**Background**

Warehouses and small dispatch departments wrap loaded pallets by hand, or carry them to a fixed wrapping machine. They need a battery-powered, self-propelled stretch wrapper that goes to the pallet, drives round it unattended and winds film on from bottom to top. It must need no track or floor fittings. One person on foot moves it between loads.

**Goals**

- Wrap loads up to 2.0 m tall, with footprints from 400 x 600 mm.
- Lap at least 50 mm of film over the side of a 144 mm high pallet.
- Stretch the film by at least 150%, with the pull on the load adjustable from 40 to 100 N.
- Travel at 60 m/min along the sides of large loads.
- Wrap 50 loads of twelve laps on one charge, and recharge within 12 hours from a mains socket.

**Constraints**

- Film is 500 mm wide on a 76 mm core, in rolls of up to 16 kg.
- The clear lane along the load's sides is 1.3 m wide, with more room at the corners.
- It passes under a 2.3 m doorway.
- It weighs under 400 kg without film, and can be lifted from the side on fork tines 100 mm wide and 40 mm thick.
- Indoor use on level concrete.
- It stops when it touches a person, before its body reaches them. It must not crush a foot or draw in a hand, and must not tip over.
- 400 machines a year, as a mid-priced product.
- The maker builds light industrial machinery. It has its own fabrication and assembly, and ordinary subcontractors for machining, casting, moulding, plastics, coating, drives and electronics.

# The design

**Following a load without a map**

The machine has to find its own way round any load. A steering motor with distance sensors would need a position loop, and it would have to read clear film and dark cartons equally well. I let the load steer instead. A feeler wheel on an arm runs along the load's face and a spring turns the front wheels toward the load. At a corner the feeler loses its support and the spring takes the machine round.

The feeler sits 632 mm to the side of the kingpin and 244 mm ahead of it. With the wheels straight, the steering spring (4 mm wire, 25 coils) is stretched 78 mm at about 3.1 N/mm, so it pulls about 240 N on a 79 mm lever. That is 19 N m, and 19 / 0.244 gives about 78 N on the load. Whether light cartons take that has to be tested; if they don't, the feeler must be set lower, to run on the pallet. A hydraulic damper keeps the arm from swinging past a step in the face. Straight running takes 632 + 132 + 345 = 1,109 mm of lane.

The steering is a box-shaped welded yoke with two close-set 180 mm wheels. Its kingpin turns in two 6205 bearings, and the deck's curved slot stops it 50° each way. For walking between loads, a tube tiller pivots on the yoke. A gas spring raises it, and a switch behind it lets the machine wrap only when it is upright.

**Driving and standing up**

I take 320 kg plus a 16 kg roll, so 3,300 N. Rolling at 3% takes about 99 N and the film up to 115 N, together 214 N. A bought 500 W transaxle gives 2 x 21 N m on 260 mm wheels, or 323 N, at 70 m/min. Its differential lets the wheels turn at different speeds on the lap, which two separate motors would need extra control to do.

The mast and film hang behind the rear axle, so weight must go forward. Two 31.5 kg batteries flank the kingpin and steel plates hang under the nose. I estimate the centre of mass 160 mm ahead of the axle and 730 mm up with the carriage raised. It balances at 12°, and the mast's foot, 25 mm off the floor, lands as a skid at 6°, just after the end of its rear cover strip. Sideways, 115 N of film pull at 1.95 m makes 224 N m against roughly 700 N m of righting moment.

The tight case is a restart at the top. With 1 m/s² and 70 N pulling backward, (528 - 245 - 137) / 0.655 leaves about 220 N on the steered wheels. At 100 N of pull only some 130 N is left against the feeler's 78 N side thrust, so at strong settings the drive board restarts the machine, and speeds it up again after each corner, at 0.5 m/s², where (528 - 123 - 195) / 0.655 leaves 320 N.

**A 2.2 m wrap under a 2.3 m door**

With the carriage fully up, its motor stands 2,471 mm high. A mast that enclosed that travel could not pass the door. I stop the mast at 2,064 mm and let the carriage rise past its top. A telescopic mast would also fit, but needs a second set of guides and chain.

The mast is a lipped channel, 200 x 150 x 4 mm, folded from S235. The trolley runs inside it on eight acetal rollers. Folded sheet varies, so each roller sits on an eccentric bush with a chosen shim. An open channel is stiff in bending but soft in twist: 115 N at 0.3 m over 1.33 m turns it by about 3° if I ignore the restraint at its ends. Whether the film still runs true at that isn't shown. I want it measured, and if it wanders, the mast needs a thicker wall.

Carriage and roll come to about 66 kg, or 650 N. The worm gearmotor's 35 N m on a 34.6 mm sprocket radius gives 1,013 N at 4.1 m/min, and the worm holds the load at rest. The 08B chain breaks at about 17.8 kN, so I have not added a fall catch. A lost link clip would still drop it on someone, so that need is missed: the trolley needs a sprung catch that grips the mast when the chain's pull goes. How it bites on the folded walls, and how it is let go again, has to be worked out.

**Stretching the film before the load feels it**

A braked roll would stretch the film by pulling on the load, and light cartons would give way. I stretch it between two polyurethane-covered rollers geared 66:24, so the second runs 2.75 times as fast: 175%. An idler gear makes both turn the same way. The 200 W motor drives the fast roller through a 16:60 toothed belt, which gives about 4.6 N m and 88 m/min at its surface.

After the rollers the film makes a U round a sprung dancer and leaves over a fixed idler, so the dancer reads tension whatever the angle to the load. Its spring balances about 30 N at rest and 115 N at full swing. A cam and an analogue sensor turn that swing into motor speed.

Three free pinch rollers press the film round the driven pair. They sit on a door that tips back, so the film is laid in from above and not threaded. Shut, door and guard leave 4 mm slots for the film, and opening the door cuts the motor.

**Touching people**

A spring-steel hoop runs round the nose. Each end turns with its hinge bar, opens a switch at about 2° and lands on a steel bar at 4°. The motor brake gives 5 x 30 / 0.13 = 1,150 N, or 3.4 m/s², and stops the machine from 70 m/min in 0.20 m if the tyres grip. The hoop stands 280 mm ahead of the tiller tube.

Under the carriage hangs a plate with 12 mm of travel, whose two switches stop the descent. The roll overhangs the carriage floor by up to 60 mm, so the plate widens under it into a disc of 222 mm, 1 mm past the rim of the 220 mm roll I drew. But 16 kg at 0.92 g/cm³ on a 76 mm core comes to at least 224 mm, so the disc must grow past that. Lifted 2 mm at the disc's outermost edge, the plate turns about its far hangers and moves the nearer switch by 2 x 337 / 590 = 1.1 mm; the switch opens at 1 mm.

**Making 400 a year**

At this volume, press tools and large moulds do not pay. The frame, mast, trolley and carriage are laser-cut, folded and welded mild steel, powder coated. S355 goes where loads concentrate, as in the kingpin, tiller and feeler arm. The fork pockets run right through the chassis and serve as cross members. Round pieces are turned or sawn from bar and tube.

The shell and lid are vacuum-formed 3 mm ABS, which needs one cheap form each. Folded steel could not take the double curvature, and injection tools this size would cost too much. The small tiller head is sintered nylon. Transaxle, gearmotor, wheels, controller, charger and sensors are bought.

**Cables, assembly and service**

One harness climbs the mast's front wall to the lift motor, lamp and upper limit sensor. An energy chain of 55 mm radius feeds the carriage, and two fences keep it off the lift chain. The tiller's cable passes down the hollow kingpin. Lid and tiller part at plugs.

I build the chassis, then transaxle, steering and bumper. The mast is completed on the bench and bolted on with six M10 screws. Electrics and batteries follow, then the carriage, shell and tiller. With the shell off, the batteries lift straight out, and the guide rollers are reset through 26 mm holes in the mast's sides.

**Check against the brief**

Five things still have to be worked out, and the model that follows has none of them: the trolley's catch, the steering pin, the folding feeler arm, the lips above the roller door and a guard for the mast's slots. They all hold up its release, as does the disc under the roll until it is widened.

- Load height 2.0 m: met; the film's edge reaches 2,198 mm at full width, which leaves 198 mm for its narrowing.
- Pallet overlap 50 mm: to be tested. The lower edge stops at 58 mm, so 86 mm at the film's full width, but stretching narrows it. If that takes more than 36 mm off the lower edge, the gap between the stretch rollers must shrink.
- Footprint 400 x 600 mm: to be tested, at no more than 0.75 m/s. Below 800 x 1,200 mm the corner sensor cannot count laps, so the drive board counts them by distance, from a lap length keyed in, its set speed and the time; how near that comes is part of the test.
- Stretch 150%: met, 175%. Pull 40 to 100 N: met by the dancer's range, 30 to 115 N; restarts at the top are to be tested.
- 60 m/min: met, held down from 70. At full speed, a step back in the load of more than about 30 mm may lose the feeler; to be tested.
- Film 500 mm on a 76 mm core, 16 kg: met; that is a roll of about 224 mm, and 260 mm passes the cover.
- Lane 1.3 m: met along the sides, 1.11 m.
- Doorway 2.3 m: met with the carriage down, 2,066 mm over the buffer studs in the mast's cap.
- Mass under 400 kg: met on the 320 kg estimate; to be weighed.
- Fork tines: missed. The pockets take them, at 144 x 43 mm in front and 110 x 43 mm behind, but the steering spring swings the feeler across their right-hand ends. A pin that also cuts the drive must hold the steering straight; its place and its switch have to be worked out. In a rear pocket of 144 mm, a full roll's centre of mass would lie only about 15 mm inside the edge of a centred tine, and outside it with the tine at the front. The 34 mm filler welded in there keeps it 27 mm inside, which weighing each axle must confirm; until then the roll comes off first. Without the roll it moves about 28 mm forward and stays over the tine.
- 50 loads a charge: about 54 on paper, from 44 A for 2.1 minutes a load of 800 x 1,200 mm, with its corners at 45 m/min, and 84 Ah used; to be tested. The batteries' 105 Ah holds for a slow discharge, and at 44 A they yield less, which may cost more than the four spare loads. The yield has to be worked out from their discharge curve, and larger batteries chosen if it falls short.
- Recharge in 12 h: not shown yet; 84 Ah at 12 A takes 7 h, which leaves 5 h for the final stage, and the charger's curve has to confirm that.
- Stopping before the body arrives: missed at the feeler, and to be tested at the hoop, because tyre grip with the carriage raised may not carry the full brake force. With a grip of 0.6 it carries about 900 N and would take 0.25 m from 70 m/min, so the drive board holds the speed to 60 m/min, which takes 0.19 m and leaves 90 mm of the hoop's 280 for the switch and brake to act. If the test fails, the hoop must stand further ahead, clear of the feeler's swing. The hoop covers forward travel only, and not the feeler, which runs outside it; the machine backs only while a button is held. A second hoop ahead of the feeler would strike the load as the arm turns in after a corner, so the arm must fold back at a light push from ahead and cut the drive; its joint and switch have to be worked out, and its room to give way at full lock is to be tested.
- Foot: missed while a lost link clip can drop the carriage; the plate and its switches are to be tested, under the roll's rim too. Hand: missed; the film slots are 4 mm, but a 25 mm gap stays open between the top of the shut door and the carriage roof, and lips must close it to 4 mm, on the door at its back but under the roof at its sides, where the tipping door rises. How the two meet along the door's slanted side has to be worked out. The two slots in the mast's rear are 19.5 mm wide and admit a finger where the trolley's sides run; they need a guard that lets the trolley pass.
- Tipping: to be tested. Film pull alone is safe, but a full-lock turn at 60 m/min with the carriage up makes about 336 x 1.8 x 0.73 = 440 N m against roughly 700, so the drive board holds tight corners, and all driving by tiller with the carriage up, to 45 m/min, or 250 N m.
- 400 a year: met by processes without large tooling. Mid price: not costed; parts and labour have to be priced before release.

design.py (build123d, millimetres) builds the pieces and their assembly, and ends with product, the parts list, where each made piece names the folder of its shop programs. Its other words: bodies: what moves as one, the first standing still; joins: how the copies of a body hold; joints: a tree, each at 0 in the pose drawn; stops: copies that meet at the end of a range; loops: pins that close a linkage; couples: gears, screws, belts and cables; followers: pushed along until they touch; rolls: how it runs on the floor; springs: their two ends; order: each copy with the way it comes from, and how far; show: about six seconds of the product at work; along: threaded on before the wire is fixed; bends: pressed aside as the other moves; yearly: how many are made in a year; spec: the ratings, loads, sizes and flows of such a product; drives: what moves each axis; tools: tool points with their payload; harnesses: wires and cables with their ends, holds and runs, cut to length. Part 1 of 6:

FILE: design.py
"""Self-propelled pallet stretch wrapper. +x is the rear, -y the keypad side; the origin is on the floor under the rear axle."""
import functools
import math

from build123d import *


def cos(degrees):
    return math.cos(math.radians(degrees))


def sin(degrees):
    return math.sin(math.radians(degrees))


def tan(degrees):
    return math.tan(math.radians(degrees))


def polar(radius, degrees, centre=(0, 0)):
    return centre[0] + radius * cos(degrees), centre[1] + radius * sin(degrees)


def bolt_circle(diameter, count, first=0, centre=(0, 0)):
    return [polar(diameter / 2, first + 360 * k / count, centre) for k in range(count)]


UP, DOWN, FORE, AFT, LEFT, RIGHT = (0, 0, 1), (0, 0, -1), (-1, 0, 0), (1, 0, 0), (0, -1, 0), (0, 1, 0)
SIDES = (-1, 1)  # left, right
CUT = Mode.SUBTRACT
CLEAR = {3: 3.4, 4: 4.5, 5: 5.5, 6: 6.6, 8: 9, 10: 11, 12: 13}  # ISO 273 clearance holes
CLINCH = {4: (5.4, 7.9), 5: (6.4, 8.7)}  # self-clinching nuts: hole, body
PITCH = {3: 0.5, 4: 0.7, 5: 0.8, 6: 1, 8: 1.25, 10: 1.5, 12: 1.75}  # ISO 261 coarse threads

# ---- Shell and lid
DOME_X, DOME_BASE, DOME_TOP = -255, 100, 836  # middle, foot and crown of the dome that both are cut from
DOME_FRONT, DOME_REAR, DOME_HALF = 519, 495, 344
FULL_FRONT, FULL_REAR, FULL_SIDE = 3.6, 8, 3.8  # how square each shoulder is: 2 would be an ellipse
DOME_DRAFT = 0.03
SHELL_WALL, LID_WALL, LID_GAP, MAST_GAP = 3, 3, 3, 3
LID_LIFT = LID_GAP + LID_WALL
CONSOLE_SWELL, RIM_BLEND = 25, 8  # the dome bulges by so much round the keypad; radius at the rims of its recesses
SKIRT = [(-800, 219, 0), (-599, 219, 0), (-599, 267, 6), (105, 267, 70), (118, 158, 0), (300, 158, 0)]  # lower edge: x, z, radius
SHELL_SCREW_X, SHELL_SCREW_Z = [-537, -376, -192, -18], 293
PANEL = Plane((-200, -202, 733), (1, 0, 0), (0, -1, 1))  # floor of the keypad's recess
PANEL_L, PANEL_W, PANEL_T = 345, 245, 2
PANEL_SCREWS = [(x, y) for x in (-157, 157) for y in (-95, 95)]
PANEL_WINDOW = (292, 212, 7)  # length, width, shift up the slope
LID_SIDE = [(-424, 330, 0), (-424, -30, 330), (-322, -303, 75), (208, -303, 80), (258, -40, 400), (258, 330, 0)]  # edge seen square to the keypad
LID_TOP = [(-700, -45, 0), (-626, -45, 0), (-620, 60, 50), (-470, 132, 250), (54, 132, 60), (62, -45, 0), (140, -45, 0)]  # edge seen from above
MOUTH_X, MOUTH_Z, MOUTH_Y = (-520, 22), 503, -240  # the shell's mouth: its sides and sill on the keypad side
MOUTH_TOP = [(MOUTH_X[0], MOUTH_Y), (MOUTH_X[0], -200, 80), (-586, -100, 150), (-586, 42, 30), (-440, 124, 220), (MOUTH_X[1], 124, 60), (MOUTH_X[1], MOUTH_Y)]
LOCK_SEAT = Plane((-243, -311, 520), (1, 0, 0), (0, -math.cos(math.radians(15)), math.sin(math.radians(15))))  # floor of the finger recess
FINGER_HALF, FINGER_TOP = 76, 100
NOTCH, NOTCH_LIP, NOTCH_LIP_END = [(76, -96), (46, -25, 64), (-46, -25, 64), (-76, -96)], 7, -81  # its edge is turned in for the fingers
BEAD_W, BEAD_H, BEAD_INSET, BEAD_END = 15, 2.5, 10, 100  # a bead stiffens the lid's edge, as far as the finger recess
LID_BUMPERS, LID_BUMPER_H = [(-70, -36), (70, -36)], 12.7  # the shut lid is pressed onto them to turn its lock
SCOOP_DEPTH = LID_WALL + LID_BUMPER_H  # of the shell's hollow behind the finger recess
HINGE_SEAT = Plane((-228, 130, 799), (1, 0, 0), (0, math.sin(math.radians(27)), math.cos(math.radians(27))))  # flat on the shell
HINGE_X, HINGE_HOLE_X, HINGE_HOLE_Y = (-100, 100), 23, 21
HINGE_PIN, HINGE_LEAF, LID_SWING, LOCK_L, LOCK_HOLE = (30, 14), 4, 80, 20, 19.5
BACKING_T, BACKING_EDGE, BACKING_REACH = 3, 9, 20  # from its screws toward the gap, and away from it
INLET_X, INLET_Z, INLET_WINDOW = -120, 330, (46, 32)  # the mains cord reaches the charger through the right flank

# ---- Keypad
KEY_D, KEY_X, KEY_Y = 25, 101, 17  # middle of the two fields of keys
KEYS = [(dx, 30 * row - 75) for dx in (-19, 19) for row in range(6)]
DISPLAYS, DISPLAY_L, DISPLAY_W = [(23, y) for y in (80, 39, -2)], 38, 28
START_AT, STOP_AT = (-19, -62), (36, -62)
FOIL_T, MAT_T, KEY_PIP, PANEL_BOARD_DROP, KEY_POST_Y = 0.5, 1.5, 4.8, 10, (-60, 0, 60)  # a pip ends 0.2 over its 5 mm switch
KEY_WEB, KEY_WEB_T, MAT_SQUEEZE = 2, 0.5, 0.3  # each key hangs in a thin web, and the board presses the mat to the plate
PANEL_BOARD, PANEL_BOARD_NOTCH = (276, -80, 108), (-48, 64, -26)  # length, lower and upper edge; room for the buttons
PANEL_BOARD_HOLES = [(side * KEY_X, KEY_Y + y) for side in SIDES for y in KEY_POST_Y] + [(-45, 72), (-36, -11)]  # the last two stand by the sockets

# ---- Chassis
HALF_WIDTH, SIDE_T, SIDE_FOOT = 340, 6, 18
INSIDE = HALF_WIDTH - SIDE_T
DECK_Z, DECK_T = 267, 6
DECK_TOP = DECK_Z + DECK_T
DECK_EDGE = [(-757, 45, 30), (-722, 200, 60), (-700, 268, 40), (-600, 315, 40)]  # the nose
LIP_X, LIP_Y, LIP_TOP, LIP_LEAN = (-545, 0), 337.9, 310, 2  # the deck's lips, which carry the shell
POCKET_X, POCKET_W, POCKET_H, POCKET_T = (-518, -195), 144, 43, 4  # fork-lift pockets
POCKET_Z = DECK_Z - POCKET_H
FILLER_W, FILLER_H = 34, 30  # at the front of the rear pocket
SIDE_REAR, SIDE_NOTCH_X = -147, -556
JIG_HOLES, JIG_HOLE_D = [(-570, 197), *[(x, 215) for x in (*POCKET_X, -272)]], 5  # they pin the left side plate for welding
CROSS_X, CROSS_T = -404, 12
CHEEK_Y, CHEEK_T = 215, 6
BACK_T, BACK_TOP, MAST_FLANGE_T = 10, 540, 8
MAST_BOLTS = [(y, z) for y in (-125, 125) for z in (310, 405, 500)]
WEIGHT_T, WEIGHT_REAR, WEIGHT_EDGE = 20, -597, [(-672, 55, 10), (-692, 80, 10), (-748, 80, 10)]  # counterweights under the nose balance mast and film
WEIGHT_SCREWS = [(-715, 105), (-685, 205), (-625, 275)]
GROMMET_HOLE = 28
DECK_PORTS = MOTOR_PORT, REAR_PORT, LEFT_PORT, RIGHT_PORT = [(-80, 100), (-5, 75), (-423, -290), (-360, 285)]  # cable holes

# ---- Traction
WHEEL_D, WHEEL_W, RIM_D, WHEEL_Y = 260, 70, 218, 245  # WHEEL_Y: the inner face
AXLE_Z = WHEEL_D / 2
HUB_L, HALF_SHAFT_D = 54, 25
SADDLE_Z, SADDLE_Y, SADDLE_PITCH, PAD_T = AXLE_Z + 37, 190, 60, 10
TRACTION_OFFSET = 124  # from axle to motor

BATTERY_L, BATTERY_W, BATTERY_H, TRAY_PLAY = 330, 173, 220, 1.5  # BCI group 31
BATTERY_X, BATTERY_Y = -502, 131  # they flank the kingpin, so as to outweigh mast and film, and lift straight out when the shell is off
POLE_X, POLE_Y, TRAY_T, TRAY_H, CLAMP_W, CLAMP_T, CLAMP_HALF = 45, 125, 3, 25, 50, 8, 200
TIE_RODS, TIE_ROD_L = [(BATTERY_X, side * 26) for side in SIDES], 250
BATTERY_TOP = DECK_TOP + TRAY_T + BATTERY_H
SHELF_X, SHELF_HALF, SHELF_H, SHELF_T = (-195, 60), 175, 32, 3
SHELF_TOP = DECK_TOP + SHELF_H
SHELF_SCREWS = [(x, y) for x in (-105, 35) for y in (-194, 194)]
BOARD_T, BOARD_LIFT = 1.6, 9
DRIVE_BOARD, DRIVE_BOARD_AT = (130, 190), (-15, -62)
DRIVE_BOARD_HOLES = [(x, y) for x in (-59, 59) for y in (-89, 0, 89)] + [(-16, 89)]  # the last stands by a breaker
CONTROLLER_AT, CONTROLLER_EARS = (-142, -80), [(0, -68), (0, 68)]
CONTACTOR_AT, CONTACTOR_EARS = (-150, 50), [(-30, 0), (30, 0)]
FUSE_AT, BOARD_FUSE_AT, FUSE_EARS = (-140, 142), (-10, 142), [(-42, 0), (42, 0)]
CHARGER_AT, CHARGER_SIZE, CHARGER_EARS = (-170, 275), (196, 96, 70), [(x, y) for x in (-106, 106) for y in (-35, 35)]
CONTROLLER_H, CONTACTOR_H, FUSE_H, STUD_HALF, MOUNT_H = 36, 62, 22, 17, 5
CONTROLLER_STUDS = {"B+": (-22, 44), "B-": (-22, 14), "M1": (22, 44), "M2": (22, 14)}
CONTROLLER_PLUGS = [(-15, -45), (22, -20)]  # signals; brake and the motor's thermostat
ISOLATOR_Y, ISOLATOR_H, ISOLATOR_EARS, ISOLATOR_STUD = -103, 36, [(0, -48), (0, 48)], (11, 22)  # on the battery clamp, reached under the lid
MAIN_FUSE_Y = 103  # beside it, in the link between the two batteries
EAR_T = 4  # of the bought units' feet
BOOT_WALL, BOOT_BORE, BOOT_L, BOOT_GRIP = 2, 12, 24, 0.06  # rubber boots cover every terminal on top of the batteries

# ---- Steering; in the yoke's frame +x is the rear and the kingpin is the z axis
KINGPIN_X, STEERED, STEER_LOCK = -655, 32, 50
YOKE_HALF, YOKE_T, YOKE_FRONT, YOKE_REAR, YOKE_TOP, YOKE_ROOF_T = 39, 8, -165, 130, 214, 12
YOKE_ROOF = YOKE_TOP - YOKE_ROOF_T
YOKE_EAR, YOKE_CHIN, YOKE_FOOT = -211, 90, 54  # front and lower edge of the ears for the tiller; lower edge at the axle
NOSE_T, NOSE_FOOT, NOSE_BUFFER_Z, NOSE_BUFFER_D, NOSE_SWITCH_Z, NOSE_SWITCH_STROKE = 6, 146, 197, 20, 173, 2  # the nose plate stops the tiller at both ends, and its switch tells that it is upright
NOSE_X = YOKE_FRONT - NOSE_T
YOKE_TAIL, CORNER_WAY, SENSOR_GAP = 138, -42, 2  # the roof's round tail covers the corner sensor from 26 degrees to full lock
FRONT_D, FRONT_W, FRONT_RIM_D, FRONT_HUB_L, SHAFT_D = 180, 45, 148, 58, 20
COLLAR_D, COLLAR_L = 38, 14
FRONT_AXLE_L = 230
KING_BEARING, RING_GRIP, RING_PLAY = (25, 52, 15), 0.02, 0.02  # 6205; of each bearing one ring is pressed and the other slides
BOSS_Z, BOSS_L, BOSS_D, BOSS_BORE, BOSS_FLANGE_D, BOSS_FLANGE_T = 240, 80, 65, 46, 98, 10
BOSS_NECK_D, BOSS_TAPER = 58, 6  # above the deck the boss is slimmer, so that the steering spring passes it at full lock
BOSS_SCREWS = bolt_circle(82, 4, 45)
KING_COLLAR_D, KING_BORE, KING_THREAD_L = 31, 13, 25  # M20 x 1.5; the bore passes an M8 plug
KING_SPACER = (32, 3, BOSS_L - 2 * KING_BEARING[2])  # diameter, wall and length of the tube between the inner rings
POST_D, POST_RADIUS, POST_SPIGOT, STEER_SPRING_Z, STEER_ANCHOR = 16, 80, 12, 302, (-695, 240)
POST_GROOVE, POST_HEAD, POST_THREAD = 5, 20, (6, 11)  # for the spring's hook and the damper's screw
DAMPER_ANCHOR, DAMPER_SIZE, DAMPER_GRIP = (-678, -264), (15, 6, 175, 170), 10  # the damper keeps the feeler from swinging past a step in the load's face
POST_STOP_D, POST_STOP_SPIGOT, POST_STOP_TOP = 25, 20, DECK_TOP + 3  # the steering post is thicker where it strikes the deck
SENSOR_D, SENSOR_L, SENSOR_OUT, TAB_T, TAB_AXIS = 12, 45, 15, 4, 15  # M12 x 1 barrel sensors to IEC 60947-5-2
PLUNGER_D, PLUNGER_STROKE = 6, 12  # plunger switches in the same barrel

# ---- Tiller
TILLER_D, TILLER_WALL, TILLER_PIVOT, TILLER_LEAN, TILLER_SWING = 30, 3, (-192, 110), 13, 60
TILLER_TAIL, TILLER_SHANK, TILLER_NECK = 24, 80, 84  # straight below the pivot, above it, and in the head
TILLER_BENDS = [(61, 660), (18, 400)]  # angle, radius
TILLER_HUB_D, TILLER_HUB_L, TILLER_BOLT, TILLER_PORT, TILLER_PORT_D, BUSH_SEAT = 20, 59.6, 12, 72, 12, 14
LOOP_D, LOOP_WALL, LOOP_RADIUS, LOOP_X, LOOP_Y, LOOP_Z = 18, 1.5, 40, (-60, 70), (9, 100), -2
HEAD_X, HEAD_HALF_W, HEAD_HALF_H, HEAD_WALL = (16, 126), 29, 30, 3
HEAD_SCREWS = [(38, -21), (38, 21)]
BUTTON_Y, BUTTON_Z = 13, 13
# A damped gas spring pushes on two levers on the tiller's hub, and raises the tiller from every angle when it is let go
STRUT_SIZE = (18, 8, 142, 130)  # diameters of cylinder and rod, and the length of each from its eye
STRUT_ANCHOR, STRUT_PIN_D, EYE_D, EYE_W, EYE_PLAY = (41, 67), 8, 14, 9.6, 0.4
LEVER_T, LEVER_ARM, LEVER_WAY, LEVER_HEEL = 5, 44, -115, 13  # each lever's heel lands under the nose plate

# ---- Feeler; in the arm's frame x runs out along it
ARM_ROOT, ARM_SWEEP, ARM, ARM_WALL, ARM_CORNER = -63, 17, 35, 3, 5  # swept forward, so that the wheel runs 244 mm ahead of the kingpin
ARM_LOW_Z, ARM_HIGH_Z, RISER_X = 189, 296, 385
STEM_X, ARM_END, STEM_FOOT, STEM_L, STEM_HOLE = 620, 657, 135, 320, SHAFT_D + 0.5
PLUG_GRIP = 0.08  # of the tube plugs
FEELER_D, FEELER_W, FEELER_HUB_L, FEELER_Z = 265, 88, 75, 215
FEELER_RISE, FEELER_DROP, STEM_FLAT = 10, 125, 8  # the clamp bolt runs on a flat so far from the stem's axis

# ---- Bumper
HOOP_START, HOOP_Z, HOOP_H, HOOP_T = (-485, -310), 28, 105, 1.5
HOOP_BENDS = [(200, 900, 17), (8, 315, 73), (8, 430, 90), (8, 900, 22)]  # straight before, inside radius, angle
HOOP_END, HOOP_TAIL = 135, 75  # last straight; from each end to its hinge
HOOP_SCREW_Z = (42, 73, 92, 123)
BAR_W, BAR_T, LUG_T, LUG_Z = 25, 20, 3, (22, 141)  # hinge bar; undersides of its lugs
BAR_L, BAR_THREAD = LUG_Z[1] - LUG_Z[0] - LUG_T - 0.5, (5, 9)
LUG_SCREWS, LUG_END, LUG_REACH = [(-538, 38), (-500, 38)], -480, 75
SWITCH_X, SWITCH_GAP, SWITCH_Z = 50, 0.5, (LUG_Z[0] + LUG_T + TAB_AXIS, 80)  # each tail of the hoop rests just clear of a plunger
HOOP_STOP_X, HOOP_STOP_D, HOOP_STOP_L = 68, 10, LUG_Z[1] + LUG_T - LUG_Z[0]  # a bar through both lugs takes the blow when the plunger is 3 mm in
TRIP_X, TRIP_Z, TRIP_GAP, TRIP_SPRING = 26, 56, 18, (1, 8, 10, 28)  # a spring holds each end of the hoop against a nut, which sets the gap to the plunger

# ---- Mast and lift
MAST_X, MAST_DEPTH, MAST_HALF, MAST_TOP = 88, 150, 100, 2060
MAST_T, MAST_LIP, MAST_FOOT, FOOT_T, CAP_T = 4, 36, 35, 10, 4  # the foot is also the skid that stops it rearing, at 6 degrees
MAST_REAR, MAST_INSIDE = MAST_X + MAST_DEPTH, MAST_X + MAST_T
CAP_SCREWS = [(x, MAST_TOP - 11) for x in (MAST_X + 20, MAST_REAR - 20)]
STRIP_HALF, STRIP_T, STRIP_SCREW_Y, FOOT_THREAD = 44.5, 3, 20, (4, 8)
STRIP_SCREWS = [(side * STRIP_SCREW_Y, z) for z in (MAST_FOOT - FOOT_T / 2, CAP_SCREWS[0][1]) for side in SIDES]
BUFFERS, BUFFER_L = [(163, -58), (163, 58)], 15
COWL_STRAIGHT, COWL_FOOT, COWL_SLOPE, COWL_T, COWL_END_T, COWL_INSET = 14, 1615, 28, 1, 2, 4
COWL_SCREW_Y, COWL_SCREW_Z = 47, (1636, 2045)
COWL_VENT, COWL_VENT_Y = (24, 3), (-52, 0, 52)  # slots along the fold of its floor
LAMP_Z, LAMP_D = 1533, 57
CHAIN_PITCH, CHAIN_ROLLER, CHAIN_H, CHAIN_W, CHAIN_LINKS, SPROCKET_TEETH = 12.7, 8.51, 11.8, 17, 314, 17  # ISO 606 08B-1
CHAIN_X, DRIVE_Z = 122, 1985
SPROCKET_R = CHAIN_PITCH / 2 / sin(180 / SPROCKET_TEETH)
CHAIN_SPAN = (CHAIN_LINKS - SPROCKET_TEETH) * CHAIN_PITCH / 2
IDLER_Z = DRIVE_Z - CHAIN_SPAN
LIFT_SCREWS, LIFT_SHAFT_D = bolt_circle(75, 4, 45), 18  # size 040 worm gearbox
BLOCK_W, BLOCK_T, BLOCK_Y, BLOCK_BORE, BLOCK_THREAD = 30, 20, (-40, 15), 12.5, (8, 24)  # the chain's tension block
LIFT_DOWN, LIFT_UP, LIFT_OVERRUN = 930, 720, 5  # to the buffers; the limit sensors switch so much sooner
FEED_Y, CARRIER_Y, LOOM_Y, TIE_PITCH = -20, 6, -42, 132  # lanes of the cables on the front wall, away from the track of the chain's connecting link
CARRIER_R, CARRIER_H, CARRIER_W, CARRIER_L, CARRIER_ENDS = 55, 15, 16, 1020, (1040, 1145)  # energy chain; heights of its fixed and its moving end
CARRIER_WALL, CARRIER_SCREW_DROP, CARRIER_TIE_RISE = 1.5, 10, 20
FENCE_T, FENCE_DEPTH, FENCE_GAP, FENCE_Z = 2, 58, 24, (150, CARRIER_ENDS[0] - 25)  # two strips keep the energy chain off the lift chain
MAST_PORTS = [(-26, 590), (-38, 640), (-38, 1690)]  # cable holes
TROLLEY_Z = (MAST_FOOT + BUFFER_L + LIFT_DOWN, MAST_TOP - BUFFER_L - LIFT_UP)
TROLLEY_Y, TROLLEY_T, WEB_X, WEB_T, WEB_PORT = 54, 8, MAST_INSIDE + 2 * CARRIER_R + CARRIER_H, 6, (-35, 1210)
FLAG_Z, FLAG_H, CROSS_BAR_Z, CROSS_BAR_H, CROSS_BAR_T, CARRIAGE_BOLT_Y = 1105, 30, (1025, 1265), 60, 10, 78
GUIDE_D, GUIDE_W, GUIDE_BORE, GUIDE_SEAT, GUIDE_PLAY, TRACK_PLAY = 50, 32.4, 15, 19.6, 0.2, 0.4
GUIDES = [(x, z) for x in (MAST_INSIDE + GUIDE_D / 2 + TRACK_PLAY, MAST_REAR - MAST_T - GUIDE_D / 2 - TRACK_PLAY) for z in (1010, 1295)]
GUIDE_SHIM, ECCENTRIC_THROW, ECCENTRIC_BORE, ECCENTRIC_HEAD = 1, 1.5, 8.4, (16, 4)  # shims and eccentric bushes set each roller to the mast as folded, and take up wear
ECCENTRIC_D, ECCENTRIC_L = GUIDE_BORE - 0.15, GUIDE_SEAT + 2 * GUIDE_PLAY + ECCENTRIC_HEAD[1]
SPANNER_HOLE, SPANNER_Z = 26, 400  # each roller is run to a hole in the mast's side, which passes a socket for its bush and a key for its screw
ANCHOR_LINK, CHAIN_LUG_T, CHAIN_PIN_D = 65, 4, 4.45  # the chain is pinned to the trolley at this roller and the next
ANCHOR_Z, CHAIN_GRIP = DRIVE_Z - (ANCHOR_LINK + 0.5) * CHAIN_PITCH, CHAIN_W / 2 + 0.2 + CHAIN_LUG_T
LINK_PINS = [(0, side * CHAIN_PITCH / 2) for side in SIDES]

# ---- Film carriage
# Three pinch rollers on the door press the film in a W round the slow and the fast roller; it then runs in a U round the dancer and over the fixed idler to the load.
SPINE_X, SPINE_Y, SPINE_T, SPINE_FLANGE = 262, (-100, 258), 4, 34
FLOOR_Z, ROOF_Z, PLATE_T, CARRIAGE_REAR = 962, 1522, 6, 462  # undersides of the two plates
FLOOR_TOP, ROOF_TOP, ROOF_FRONT = FLOOR_Z + PLATE_T, ROOF_Z + PLATE_T, SPINE_X
FLOOR_REAR, FLOOR_LOBE = 467, 55  # the floor ends in a lobe under the roll
HEAD_BAR, ROOF_SCREW_Y = 20, (-40, 79, 198)
HEAD_BAR_X, HEAD_BAR_Y = SPINE_X + SPINE_T + HEAD_BAR / 2, (SPINE_Y[0] + 15, SPINE_Y[1] - 15)
PILLARS, PILLAR_L, COVER_T = [(275, -75), (445, 20), (368, 246)], 90, 1.5
ROLL_AT, ROLL_D, ROLL_H, CORE_BORE = (398, -234), 220, 500, 76  # machine film on a 76 mm core; rolls of up to 260 mm pass the cover
CONE_D, CONE_SEAT, CONE_L, CONE_NOSE, SPINDLE_L = 105, 14, 50, 12, 430
ROLLERS = SLOW_AT, FAST_AT = [(372, -25), (372, 83)]
ROLLER_D, CORE_D, CORE_WALL, CORE_Z, CORE_L = 70, 60, 2.5, 981, 506
COVER_WALL = (ROLLER_D - CORE_D - 0.1) / 2  # leaves room for glue
ROLLER_BEARING = (17, 40, 12)  # 6203
CUP_D, CUP_SPIGOT, CUP_L, CUP_HOLE, CUP_SCREWS = 70, 50, 15, 32, bolt_circle(60, 3)
BEARING_FLOAT, WAVE_T, WAVE_SQUEEZE = 2, 0.4, 0.2  # the upper bearings slide in their cups against wave washers
ROLLER_SHAFT_D, SHOULDER_D, SHOULDER_Z = 18, 24, (FLOOR_Z + CUP_L, ROOF_TOP - CUP_L - BEARING_FLOAT)  # one shaft runs through each roller
HUB_PLUG, HUB_FLANGE, HUB_NECK, HUB_PIN_D, BOND_GAP = 20, 2, CORE_Z - SHOULDER_Z[0], 6, 0.1
HUB_TOP, BEARING_TOP = CORE_Z + CORE_L + HUB_NECK, SHOULDER_Z[1] + ROLLER_BEARING[2]  # a spacer stands on each
SEAT_D, KEY, KEY_DEPTH, KEY_MARGIN, KEY_PLAY, SEAT_THREAD = ROLLER_BEARING[0], 5, 3, 4, 0.06, (5, 11)  # DIN 6885 key 5 x 5
MODULE, SLOW_TEETH, IDLER_TEETH, FAST_TEETH, GEAR_W, GEAR_Z, BACKLASH = 2, 66, 32, 24, 16, 1534, 0.12  # 175% stretch; the idler gear makes both rollers turn one way
SLOW_MESH, FAST_MESH, ROLLER_PITCH = MODULE * (SLOW_TEETH + IDLER_TEETH) / 2, MODULE * (FAST_TEETH + IDLER_TEETH) / 2, math.dist(*ROLLERS)
IDLER_GEAR_WAY = math.degrees(math.asin((SLOW_MESH ** 2 + ROLLER_PITCH ** 2 - FAST_MESH ** 2) / (2 * SLOW_MESH * ROLLER_PITCH)))
IDLER_GEAR_AT, GEAR_LIP, GEAR_LIP_D = polar(SLOW_MESH, IDLER_GEAR_WAY, SLOW_AT), 2, 34  # its lip lies on its bearing
GEAR_BEARING_Z = GEAR_Z + GEAR_W - GEAR_LIP - ROLLER_BEARING[2]
BELT_PITCH, BELT_W, PULLEY_TEETH, PULLEY_L, PULLEY_MIDDLE = 5, 15, (16, 60), 28, 18  # HTD 5M
BELT_Z = GEAR_Z + GEAR_W + PULLEY_MIDDLE
FILM_MOTOR_AT, FILM_MOTOR_Z, FILM_MOTOR_D, FILM_SHAFT_L, BRACKET_T = (315, 163), BELT_Z + 13, 80, 20, 4  # IEC 56 B14 face and 9 x 20 shaft
FILM_MOTOR_SCREWS, BRACKET_SCREWS = bolt_circle(65, 4, 45), [(301, 234), (336, 234)]
IDLER_AT, IDLER_D, IDLER_WALL, IDLER_GAP, IDLER_BEARING = (340, 198), 30, 2.5, 3, (10, 26, 8)  # the idler and the dancer's roller each run on two 6000
IDLER_AXLE_D = IDLER_BEARING[0] - RING_PLAY
DANCER_AT, DANCER_ARM, DANCER_SWING, DANCER_T, DANCER_SHAFT_D = (430, 236), 65, 30, 6, 12
DANCER_Z = (FLOOR_TOP + 1.2, ROOF_Z - 1.2 - DANCER_T)  # undersides of its arms
DANCER_ROLLER_AT = polar(DANCER_ARM, -90, DANCER_AT)
IDLER_SPAN, DANCER_SPAN = ROOF_Z - FLOOR_TOP, DANCER_Z[1] - DANCER_Z[0] - DANCER_T
END_PLAY, AXLE_THREAD, SPINDLE_THREAD = 0.6, (6, 14), (10, 20)  # size and depth of the threads
IDLER_TUBE_L, DANCER_TUBE_L = (span - 2 * IDLER_GAP for span in (IDLER_SPAN, DANCER_SPAN))
CONE_PLAY = 2  # end play of the cones, which takes up the cut lengths of spindle and tube
CONE_TUBE_L = SPINDLE_L - 2 * CONE_L - CONE_PLAY
TUBE_SEAT, TUBE_SEAT_L = 26, 20  # reamed H7
TUBE_PLUG = TUBE_SEAT + 0.1  # the cones are pressed into the seats, and shut in by the floor and the spindle's washer
CAM_Z, CAM_T, CAM_R, CAM_THROW, CAM_TAIL, CAM_TAIL_W, CAM_TAIL_WAY = 1538, 10, 20, 5, 55, 16, 225
PIN_D, PIN_NECK = 8, 5  # the dancer's stop and spring pins
DANCER_SHAFT_L = CAM_Z + CAM_T + 2 - FLOOR_Z
CAM_STOPS = [polar((CAM_TAIL_W + PIN_D) / 2, way + turn, polar(42, way, DANCER_AT)) for way, turn in ((CAM_TAIL_WAY, 90), (CAM_TAIL_WAY - DANCER_SWING, -90))]
DANCER_ANCHOR, DANCER_SPRING_Z = (441, 101), 1559
HOOK_POST_THREAD, HOOK_POST_HEX, HOOK_POST_L = 6, 20, 34  # the dancer spring's post on the roof
ROOF_PORT, ROOF_PORT_D = (296, 40), 16  # its grommet passes the wires but no finger
SOCKET_X, SOCKET_Z, SOCKET_AXIS, PLUG_L, PHOTOCELL_Z = 283, 1447, 18, 110, 1480
# A plate hangs under the floor; lifted by 2 mm at any edge it opens one of two switches, and the shorted motor stops the carriage within 4 mm more
CRUSH_T, CRUSH_GAP, CRUSH_SWITCHES = 3, PLUNGER_STROKE, [(432, -92), (284, 215)]
CRUSH_LOBE = ROLL_D + 2  # the plate's disc under the roll, whose rim overhangs the floor
CRUSH_STUDS, CRUSH_Z = [(276, -85), (276, 243), (456, -108), (457, 246)], FLOOR_Z - CRUSH_GAP - CRUSH_T
HANGER_D, HANGER_HOLE, HANGER_WASHER = 6, 7.5, (4.3, 12, 1)  # the plate can tilt on its sleeves
# Door and guard shut the driven rollers in; the film passes 4 mm slots beside the outer pinch rollers, which run free
PINCHES, PINCH_Z, PINCH_L, PINCH_BEARING = [(333, -82), (350, 29), (338, 137)], 977, 513, (10, 26, 8)  # 6000
SLEEVE_D, FILM_SLOT, PINCH_THREAD = 36, 4, (5, 11)
SLEEVE_WALL = (SLEEVE_D - IDLER_D - BOND_GAP) / 2
DOOR_X, DOOR_T, DOOR_WING, DOOR_Z = 413, 1.5, 40, (PINCH_Z - 3, PINCH_Z + PINCH_L + 3)  # inner face; angle of the wing on the roll's side
COMB_T, COMB_X, COMB_Y, COMB_SLOTS = 4, (322, DOOR_X + DOOR_T + 10), (-101, 148), (ROLLER_D + 8, SHOULDER_D + 6)  # the door's end plates reach round the driven rollers
DOOR_PIVOT, DOOR_SWING, DOOR_PIN_Y, DOOR_PIN_L, DOOR_PIN_HOLE, DOOR_PLAY = (436, 980), 45, 35, 100, 8.4, 0.2  # x and z of the hinge pin, and where it starts
DOOR_STOP, DOOR_STOP_L, LATCH_AT, LATCH_THREAD, LATCH_TRAVEL = (COMB_X[0] - PIN_D / 2, -55), 35, (447, 60), 26, 8  # an M16 x 1.5 index plunger bolts the door to the roof
DOOR_SWITCH_AT, MAGNET_L, MAGNET_GAP, MAGNET_NUT = (324, 40), 10, 5, (17, 4)  # a thin nut locks the magnet, and swings through under the bearing cup
GUARD_T, GUARD_LIFT, GUARD_SCREWS = 2, 35, [(y, z) for y in (-68, 127) for z in (1100, 1400)]  # the cables run behind the guard
GUARD_X = SPINE_X + SPINE_T + GUARD_LIFT

# Tension springs: wire, outside diameter, coils, free length
STEER_SPRING, DANCER_SPRING = (4, 36, 25, 149), (3, 22, 20, 88)


# ---------------------------------------------------------------- Sketches and features that many pieces share
def rounded_path(corners, closed=False):
    """Lines through corners (x, y) or (x, y, radius), with an arc in each corner that has a radius."""
    points, stops = [Vector(c[0], c[1]) for c in corners], []
    for i, (corner, here) in enumerate(zip(corners, points)):
        if len(corner) < 3 or not corner[2]:
            stops.append((here, None, here))
            continue
        back, on = (points[i - 1] - here).normalized(), (points[(i + 1) % len(points)] - here).normalized()
        half = math.acos(back.dot(on)) / 2
        run = corner[2] / math.tan(half)
        stops.append((here + back * run, here + (back + on).normalized() * corner[2] * (1 / math.sin(half) - 1), here + on * run))
    edges = []
    for i, (start, middle, end) in enumerate(stops):
        if middle is not None:
            edges.append(Edge.make_three_point_arc(start, middle, end))
        after = stops[(i + 1) % len(stops)][0]
        if (closed or i < len(stops) - 1) and (after - end).length > 1e-6:
            edges.append(Edge.make_line(end, after))
    return edges


def outline(*corners):
    """The face inside such corners."""
    turn = sum(a[0] * b[1] - a[1] * b[0] for a, b in zip(corners, corners[1:] + corners[:1]))
    return Face(Wire(rounded_path(corners if turn > 0 else corners[::-1], closed=True)))


def folded(corners, thickness, radius=None):
    """Section of a folded sheet: one face runs through the corners, the metal lies to its left. A corner may name its own inside radius."""
    points, near, far = [Vector(c[0], c[1]) for c in corners], [], []
    ways = [(b - a).normalized() for a, b in zip(points, points[1:])]
    for corner, here, before, after in zip(corners, points, ways[:1] + ways, ways + ways[-1:]):
        inside, left = corner[2] if len(corner) > 2 else radius, before.cross(after).Z
        across = here + Vector(-before.Y - after.Y, before.X + after.X) * (thickness / (1 + before.dot(after)))
        bent = abs(left) > 1e-9
        near.append((here.X, here.Y, inside + thickness * (left > 0) if bent else 0))
        far.append((across.X, across.Y, inside + thickness * (left < 0) if bent else 0))
    return outline(*near, *far[::-1])


def oblong(x0, y0, x1, y1, radius=0):
    return outline((x0, y0, radius), (x1, y0, radius), (x1, y1, radius), (x0, y1, radius))


def discs(diameter, centres):
    return Sketch([Face(Wire.make_circle(diameter / 2, Plane((x, y, 0)))) for x, y in centres])


def prism(sketch, plane, start, end):
    """A sketch on a plane, extruded between two distances along the plane's normal."""
    return Part([Solid.extrude(plane.offset(start) * face, plane.z_dir * (end - start)) for face in sketch.faces()])


def rod(diameter, plane, start, end, centres=((0, 0),)):
    return prism(discs(diameter, centres), plane, start, end)


def turned(*profile):
    """A solid of revolution about z, from (diameter, z) or (diameter, z, radius) round its half section."""
    return Solid.revolve(Plane.XZ * outline(*[(p[0] / 2, *p[1:]) for p in profile]), 360, Axis.Z)


def hexagon(across_flats, start, end):
    return prism(outline(*bolt_circle(across_flats / cos(30), 6)), Plane.XY, start, end)


def block(x0, x1, y0, y1, z0, z1, radius=0):
    return prism(oblong(x0, y0, x1, y1, radius), Plane.XY, z0, z1)


def shifted(points, by):
    return [(x + by[0], y + by[1]) for x, y in points]


def both_sides(corners):
    """Corners with their mirror images across the x axis."""
    return [*corners, *[(c[0], -c[1], *c[2:]) for c in corners[::-1]]]


def at(x, y, z, way=UP, across=None):
    """The place of a copy whose z axis points that way."""
    return Plane((x, y, z), across or (RIGHT if way[0] else AFT), way).location


def spot(place, x=0, y=0, z=0):
    return list((place * Pos(x, y, z)).position)


def way_of(place, x=0, y=0, z=0):
    return list((place * Pos(x, y, z)).position - place.position)


def make_tube(diameter, wall, length):
    with BuildPart() as tube:
        with BuildSketch():
            Circle(diameter / 2)
            Circle(diameter / 2 - wall, mode=CUT)
        extrude(amount=length)
    return tube.part


def blind_thread(plane, size, depth):
    """A tapped hole that enters against the plane's normal, with the drilled room under it."""
    core, floor = round(size - PITCH[size] + 0.01, 1), depth + 3 * PITCH[size]
    return plane * turned((0, 0), (size, 0), (size, -depth), (core, -depth), (core, -floor), (0, -floor - 0.3 * core))


# ---------------------------------------------------------------- Frames of the sub-assemblies
YOKE = Pos(KINGPIN_X, 0) * Rot(0, 0, -STEERED)
TILLER = YOKE * Pos(TILLER_PIVOT[0], 0, TILLER_PIVOT[1]) * Rot(0, -TILLER_LEAN, 0)  # z runs up the tube from the pivot
FEELER = YOKE * Pos(ARM_ROOT, YOKE_HALF) * Rot(0, 0, 90 + ARM_SWEEP)
STRUT_PIN, STRUT_PIN_DOWN = (polar(LEVER_ARM, TILLER_LEAN + LEVER_WAY + swing, TILLER_PIVOT) for swing in (0, TILLER_SWING))
STRUT_SPAN, STRUT_SHUT = math.dist(STRUT_ANCHOR, STRUT_PIN), math.dist(STRUT_ANCHOR, STRUT_PIN_DOWN)
STRUT = YOKE * at(STRUT_ANCHOR[0], 0, STRUT_ANCHOR[1], (STRUT_PIN[0] - STRUT_ANCHOR[0], 0, STRUT_PIN[1] - STRUT_ANCHOR[1]))  # z runs from the anchor to the levers
POST_AT, *POST_LOCKS = (polar(POST_RADIUS, 180 - steered, (KINGPIN_X, 0)) for steered in (STEERED, -STEER_LOCK, STEER_LOCK))
POST_TOP, DAMPER_SPAN = STEER_SPRING_Z + POST_HEAD, math.dist(DAMPER_ANCHOR, POST_AT)
DAMPER = at(*DAMPER_ANCHOR, POST_TOP + DAMPER_GRIP / 2, tuple(Vector(POST_AT) - Vector(DAMPER_ANCHOR)), UP)  # z runs from the anchor to the steering post
CORNER_TAB = Pos(KINGPIN_X, 0, POCKET_Z - POCKET_T - TAB_AXIS) * Rot(0, 0, CORNER_WAY) * at(YOKE_TAIL + SENSOR_GAP + SENSOR_OUT, 0, 0, FORE)
DANCER_TAB = at(DANCER_AT[0] + CAM_THROW, DANCER_AT[1] - CAM_R - 19, ROOF_TOP + TAB_AXIS, LEFT)
DOOR_SWITCH = at(*DOOR_SWITCH_AT, DOOR_Z[1] + MAGNET_L + MAGNET_GAP, DOWN)


def behind_tiller(z, diameter):
    """In the yoke's frame, x of the middle of a ball that touches the upright tiller's back at this height."""
    return TILLER_PIVOT[0] + (TILLER_D + diameter) / 2 / cos(TILLER_LEAN) - (z - TILLER_PIVOT[1]) * tan(TILLER_LEAN)


def right_turns(start, heading, bends, last):
    """Corners of a path of straights and right-hand bends (straight before, radius, angle), and its last heading."""
    corners, here = [start], start
    for straight, radius, angle in bends:
        run = radius * tan(angle / 2)
        corner = polar(straight + run, heading, here)
        corners.append((*corner, radius))
        heading -= angle
        here = polar(run, heading, corner)
    return [*corners, polar(last, heading, here)], heading


TILLER_PATH, HEAD_WAY = right_turns((0, -TILLER_TAIL), 90, [(lead, radius, angle) for lead, (angle, radius) in zip((TILLER_TAIL + TILLER_SHANK, 0), TILLER_BENDS)], TILLER_NECK)
NECK = Pos(TILLER_PATH[-1][0], 0, TILLER_PATH[-1][1]) * Rot(0, -HEAD_WAY, 0) * Pos(-TILLER_NECK, 0)  # x runs along the tube's last straight
HEAD = TILLER * NECK
HOOP_PATH, HOOP_WAY = right_turns(HOOP_START, 180, HOOP_BENDS, HOOP_END)
HOOP_HINGES = [Pos(*HOOP_START) * Pos(-HOOP_TAIL, 0), Pos(*HOOP_PATH[-1]) * Rot(0, 0, HOOP_WAY + 180) * Pos(HOOP_TAIL, 0)]  # on the inner face; y points inward
HOOP_PINS = [tuple(spot(hinge, 0, BAR_T / 2)[:2]) for hinge in HOOP_HINGES]
HOOP_STOPS = [tuple(spot(hinge, -side * HOOP_STOP_X, BAR_T / 2)[:2]) for side, hinge in zip(SIDES, HOOP_HINGES)]
SWITCHES = [at(*spot(hinge, -side * SWITCH_X, SWITCH_GAP + PLUNGER_D / 2, z), (0, side, 0)) * Pos(0, 0, PLUNGER_D / 2 - PLUNGER_STROKE) for side, hinge, z in zip(SIDES, HOOP_HINGES, SWITCH_Z)]
SWITCH_TAB, SWITCH_SEAT = HOOP_HINGES[0] * at(SWITCH_X, TRIP_GAP, SWITCH_Z[0], RIGHT, FORE), (spot(SWITCHES[1])[0], SWITCH_Z[1])  # the right switch sits in the side plate
TRIPS = [hinge * at(-side * TRIP_X, 0, TRIP_Z, RIGHT, FORE) for side, hinge in zip(SIDES, HOOP_HINGES)]  # z points inward from the hoop
LIP_SCREWS = [at(x, side * (LIP_Y - (SHELL_SCREW_Z - DECK_Z) * tan(LIP_LEAN)), SHELL_SCREW_Z, (0, side * cos(LIP_LEAN), sin(LIP_LEAN))) for side in SIDES for x in SHELL_SCREW_X]


def hooked(first, second, first_room, second_room):
    """The ends of a tension spring between two anchors."""
    way = (Vector(second) - Vector(first)).normalized()
    return Vector(first) + way * first_room, Vector(second) - way * second_room


STEER_HOOKS = hooked((*STEER_ANCHOR, STEER_SPRING_Z), (*POST_AT, STEER_SPRING_Z), POST_D / 2, POST_D / 2)
DANCER_HOOKS = hooked((*DANCER_ANCHOR, DANCER_SPRING_Z), (*polar(CAM_TAIL, CAM_TAIL_WAY, DANCER_AT), DANCER_SPRING_Z), PIN_D / 2, PIN_D / 2)


def between(hooks):
    return Plane(hooks[0], z_dir=hooks[1] - hooks[0]).location


# ---------------------------------------------------------------- Shell and lid: vacuum-formed ABS
def in_dome(x, y, z):
    """The dome has straight flanks and full corners low down, and grows rounder toward its crown."""
    rise = max((z - DOME_BASE) / (DOME_TOP - DOME_BASE), 0)
    if rise >= 1:
        return False
    length, full = (DOME_FRONT, FULL_FRONT) if x < DOME_X else (DOME_REAR, FULL_REAR)
    draft, straight = 1 - DOME_DRAFT * rise, 0.53 - 0.38 * rise ** 2
    along = abs(x - DOME_X) / (length * draft * math.sqrt(1 - rise ** full))
    across = abs(y) / (DOME_HALF * draft * math.sqrt(1 - rise ** FULL_SIDE))
    return max(0, (along - straight) / (1 - straight)) ** 3.1 + across ** (2.8 - 0.4 * rise ** 2) < 1


def dome_point(lengthwise, crosswise):
    """The point of the dome at two angles: from the tail to the nose, and from the left flank over the crown."""
    way, near, far = (cos(lengthwise), -0.55 * sin(lengthwise) * cos(crosswise), 1.1 * sin(lengthwise) * sin(crosswise)), 0, 1200
    for _ in range(36):
        reach = (near + far) / 2
        near, far = (reach, far) if in_dome(DOME_X + reach * way[0], reach * way[1], DOME_BASE + reach * way[2]) else (near, reach)
    return Vector(DOME_X + near * way[0], near * way[1], DOME_BASE + near * way[2])


@functools.cache
def dome_arches():
    """Arches across the dome from tail to nose, as points with their outward normals."""
    def spot(a, b):
        return dome_point(a, b), (dome_point(a, b + 1) - dome_point(a, b - 1)).cross(dome_point(a + 1, b) - dome_point(a - 1, b)).normalized()
    return [[spot(3 + 174 * i / 36, 5 * k) for k in range(37)] for i in range(37)]


def ease(value, start, end):
    t = min(max((value - start) / (end - start), 0), 1)
    return t * t * (3 - 2 * t)


def dome(lift):
    """The dome lofted through its arches, so far outside the shell's face; it bulges round the keypad."""
    sections = []
    for arch in dome_arches():
        points = [p + n * (lift + CONSOLE_SWELL * ease(p.X, -520, -400) * ease(p.X, 190, 60) * ease(p.Z, 460, 720) * ease(p.Y, 10, -170)) for p, n in arch]
        points[0].Z = points[-1].Z = DOME_BASE
        if len(sections) in (0, len(dome_arches()) - 1):
            points = [Vector(points[len(points) // 2].X, p.Y, p.Z) for p in points]
        sections.append(Wire([Edge.make_spline(points, parameters=list(range(len(points)))), Edge.make_line(points[-1], points[0])]))
    return Solid.make_loft(sections)


def hollow(plane, section, depth, sunk):
    """A drafted recess: section(height) lofted from its floor, which lies sunk under the plane, out through the skin."""
    return Solid.make_loft([plane.offset(h) * section(h).outer_wire() for h in (-sunk, depth)], ruled=True)


def keypad_recess(wall):
    def section(height):
        x, y = [size / 2 + 4 + height * tan(flare) + wall / cos(flare) for size, flare in ((PANEL_L, 45), (PANEL_W, 30))]
        return oblong(-x, -y, x, y, 10 + wall / cos(38) + 0.75 * height)
    return hollow(PANEL, section, 70, wall)


def finger_recess(wall):
    def section(height):
        grow = height * tan(35) * 0.45 + wall / cos(18)
        top = FINGER_TOP + height * tan(35) + wall / cos(35) - 14
        return outline((-FINGER_HALF - 14 - grow, -170), (FINGER_HALF + 14 + grow, -170), (FINGER_HALF - 8 + grow, top, 66 + grow), (8 - FINGER_HALF - grow, top, 66 + grow))
    return hollow(LOCK_SEAT, section, 45, wall)


def notch_lip(wall):
    """It runs out in a ramp toward the lid's edge, clear of the shell."""
    def section(height):
        grow = 1 + (height + NOTCH_LIP) * tan(45) + wall / cos(45)
        (x0, y0), (x1, y1, radius) = NOTCH[:2]
        y = NOTCH_LIP_END - height * tan(60) - wall / cos(60) + grow
        x = x0 + (x1 - x0) * (y - y0) / (y1 - y0)
        return Face(outline((x, y), (x1, y1, radius), (-x1, y1, radius), (-x, y)).outer_wire().offset_2d(grow, Kind.INTERSECTION))
    return hollow(LOCK_SEAT, section, 1, wall + NOTCH_LIP)


@functools.cache
def bead_runs():
    """Planes across the bead, with y out of the lid's skin, before and behind the finger recess."""
    skin, edge, runs = dome(LID_LIFT), Wire(rounded_path(LID_SIDE)), ([], [])
    for t in (k / 80 for k in range(7, 77)):
        inward = Vector(UP).cross(edge % t)
        here, normal = skin.find_intersection_points(Axis(PANEL.offset(300).from_local_coords(edge @ t + inward * BEAD_INSET), -PANEL.z_dir))[0]
        along = Vector(way_of(PANEL.location, *inward)).cross(normal)
        if abs(here.X - LOCK_SEAT.origin.X) > BEAD_END:
            runs[here.X > LOCK_SEAT.origin.X].append(Plane(here, normal.cross(along), along))
    return runs


def lid_beads(wall):
    """Each run sinks into the skin at its ends."""
    def section(crown):
        left, right = ((side * BEAD_W, crown - 4 * BEAD_H) for side in SIDES)
        return Wire([Edge.make_bezier(left, (-BEAD_W / 2, crown), (0, crown)), Edge.make_bezier((0, crown), (BEAD_W / 2, crown), right), Edge.make_line(right, left)])
    return [Solid.make_loft([plane * section((BEAD_H if 0 < k < len(run) - 1 else -BEAD_H) - wall / cos(15)) for k, plane in enumerate(run)]) for run in bead_runs()]


def scoop(wall):
    """The shell's hollow for the fingers, behind the notch in the lid."""
    def section(height):
        grow = (height + SCOOP_DEPTH) * tan(35) + wall / cos(35)
        return oblong(-FINGER_HALF - 8 - grow, -82 - grow, FINGER_HALF + 8 + grow, 330 + grow, 10 + grow)
    room = hollow(LOCK_SEAT, section, 45, wall + SCOOP_DEPTH)
    return room.fillet(4 + wall, room.faces().sort_by(Axis(LOCK_SEAT.origin, LOCK_SEAT.z_dir))[0].edges())


def hinge_flat(lift):
    return prism(oblong(-500, -250, 500, 250), HINGE_SEAT, lift, 80)


def recess_rims(body):
    skin = body.faces().filter_by(GeomType.BSPLINE).sort_by(SortBy.AREA)[-1]
    return [edge for edge in skin.edges() if edge.center().Y < 0 and edge.center().Z > DECK_Z]


@functools.cache
def shell_body(wall=0):
    """The shell as a solid; with its wall, the room inside it."""
    with BuildPart() as body:
        add(dome(-wall))
        add(scoop(wall), mode=CUT)
        add(hinge_flat(-wall), mode=CUT)
        fillet(recess_rims(body), RIM_BLEND - wall)
    return body.part


@functools.cache
def lid_body(wall=0):
    with BuildPart() as body:
        add(dome(LID_LIFT - wall))
        add(keypad_recess(wall), mode=CUT)
        add(finger_recess(wall), mode=CUT)
        add(hinge_flat(LID_LIFT - wall), mode=CUT)
        fillet(recess_rims(body), RIM_BLEND - wall)
        add(notch_lip(wall), mode=CUT)
        add(lid_beads(wall))
    return body.part


def patch(side, top):
    """What lies inside an edge drawn square to the keypad, and left of one drawn from above."""
    return prism(outline(*side), PANEL, -250, 90) - prism(outline(*top, (top[-1][0], 400), (top[0][0], 400)), Plane.XY, 300, 1100)


def hinge_holes(side):
    return [(x + dx, side * HINGE_HOLE_Y) for x in HINGE_X for dx in (-HINGE_HOLE_X, HINGE_HOLE_X)]

def mouth_sill(front_top, rear_top):
    return [(MOUTH_X[0], front_top), (MOUTH_X[0], MOUTH_Z, 50), (MOUTH_X[1] - 36, MOUTH_Z, 50), (MOUTH_X[1], 680, 200), (MOUTH_X[1], rear_top)]


def mast_slot():
    return oblong(MAST_X - MAST_GAP, -MAST_HALF - MAST_GAP, MAST_X + 300, MAST_HALF + MAST_GAP, 10)


def inlet_window():
    return [(INLET_X + i * INLET_WINDOW[0] / 2, INLET_Z + k * INLET_WINDOW[1] / 2, 8) for i, k in ((-1, -1), (-1, 1), (1, 1), (1, -1))]


def make_shell():
    with BuildPart() as shell:
        add(shell_body())
        add(prism(outline(*SKIRT, (SKIRT[-1][0], 0), (SKIRT[0][0], 0)), Plane.XZ, -400, 400), mode=CUT)
        add(shell_body(SHELL_WALL), mode=CUT)
        add(prism(outline(*MOUTH_TOP), Plane.XY, MOUTH_Z, 900), mode=CUT)
        add(prism(outline(*mouth_sill(900, 900)), Plane.XZ, -MOUTH_Y - 10, 400), mode=CUT)
        add(prism(mast_slot(), Plane.XY, 0, 900), mode=CUT)
        add(prism(outline(*inlet_window()), Plane.XZ, -400, 0), mode=CUT)
        add(rod(CLEAR[6], Plane.XZ, -400, 400, [(x, SHELL_SCREW_Z) for x in SHELL_SCREW_X]), mode=CUT)
        add(rod(CLEAR[6], HINGE_SEAT, -10, 10, hinge_holes(1)), mode=CUT)
    return shell.part


def make_lid():
    length, width, shift = PANEL_WINDOW
    with BuildPart() as lid:
        add(lid_body())
        add(patch(LID_SIDE, LID_TOP), mode=Mode.INTERSECT)
        add(lid_body(LID_WALL), mode=CUT)
        add(prism(oblong(-length / 2, shift - width / 2, length / 2, shift + width / 2, 6), PANEL, -10, 10), mode=CUT)
        add(prism(outline(*NOTCH), LOCK_SEAT, -20, 20), mode=CUT)
        add(rod(CLEAR[4], PANEL, -10, 10, PANEL_SCREWS), mode=CUT)
        add(rod(LOCK_HOLE, LOCK_SEAT, -10, 10), mode=CUT)  # for a 19 mm cam lock
        add(rod(CLEAR[6], HINGE_SEAT, -10, 20, hinge_holes(-1)), mode=CUT)
    return lid.part


def make_hinge_backing():
    """One strip under both hinges spreads their torque along the plastic.."""
    end = HINGE_X[1] + HINGE_HOLE_X + BACKING_EDGE
    half = [(end, -BACKING_EDGE, 8), (end, BACKING_EDGE - 2, 8), (HINGE_X[1] - 15, BACKING_REACH, 30)]
    with BuildPart() as strip:
        with BuildSketch():
            add(outline(*half, *[(-x, y, radius) for x, y, radius in half[::-1]]))
            add(discs(CLEAR[6], hinge_holes(0)), mode=CUT)
        extrude(amount=BACKING_T)
    return strip.part


# ---------------------------------------------------------------- Keypad
def key_centres():
    return [(side * KEY_X + dx, KEY_Y + dy) for side in SIDES for dx, dy in KEYS]


def keypad_face(window_margin):
    with BuildSketch(mode=Mode.PRIVATE) as face:
        RectangleRounded(PANEL_L, PANEL_W, 6)
        add(discs(CLEAR[4], PANEL_SCREWS), mode=CUT)
        add(discs(KEY_D + 1, key_centres()), mode=CUT)
        add(discs(22.3, [START_AT, STOP_AT]), mode=CUT)  # IEC 60947-5-1 button holes
        with Locations(*DISPLAYS):
            RectangleRounded(DISPLAY_L + window_margin, DISPLAY_W + window_margin, 2, mode=CUT)
    return face.sketch


def make_keypad_plate():
    with BuildPart() as plate:
        extrude(keypad_face(0.2), PANEL_T)
        add(rod(4.2, Plane.XY, 0, PANEL_T, PANEL_BOARD_HOLES), mode=CUT)  # for clinch standoffs
    return plate.part


def make_keypad_foil():
    with BuildPart() as foil:
        extrude(keypad_face(-4), FOIL_T)
    return foil.part


def make_display_window():
    with BuildPart() as window:
        with BuildSketch():
            RectangleRounded(DISPLAY_L, DISPLAY_W, 2)
        extrude(amount=PANEL_T)
    return window.part


def make_key_mat():
    web, foot = KEY_D + 2 * KEY_WEB, -PANEL_BOARD_DROP - MAT_SQUEEZE
    with BuildPart() as mat:
        with BuildSketch():
            RectangleRounded(72, 184, 6)
            add(discs(7, [(0, y) for y in KEY_POST_Y]), mode=CUT)
        extrude(amount=-MAT_T)
        add(rod(web, Plane.XY, KEY_WEB_T - MAT_T, 0, KEYS), mode=CUT)
        with Locations(*KEYS):
            add(turned((0, -KEY_PIP), (4, -KEY_PIP), (5, -MAT_T), (KEY_D, -MAT_T), (KEY_D, 3.5, 1), (0, 3.5)))  # the pip lies over a switch
        with Locations(*[(0, y) for y in KEY_POST_Y]):
            add(turned((7, -MAT_T), (12, -MAT_T), (11, foot), (7.5, foot)))  # collars that stand on the board
    return mat.part


def panel_board_edge():
    (length, low, high), (left, right, top) = PANEL_BOARD, PANEL_BOARD_NOTCH
    return [(-length / 2, low), (left, low), (left, top, 3), (right, top, 3), (right, low), (length / 2, low), (length / 2, high), (-length / 2, high)]


def make_panel_board():
    with BuildPart() as board:
        with BuildSketch():
            add(outline(*panel_board_edge()))
            add(discs(3.2, PANEL_BOARD_HOLES), mode=CUT)
        extrude(amount=BOARD_T)
    return board.part
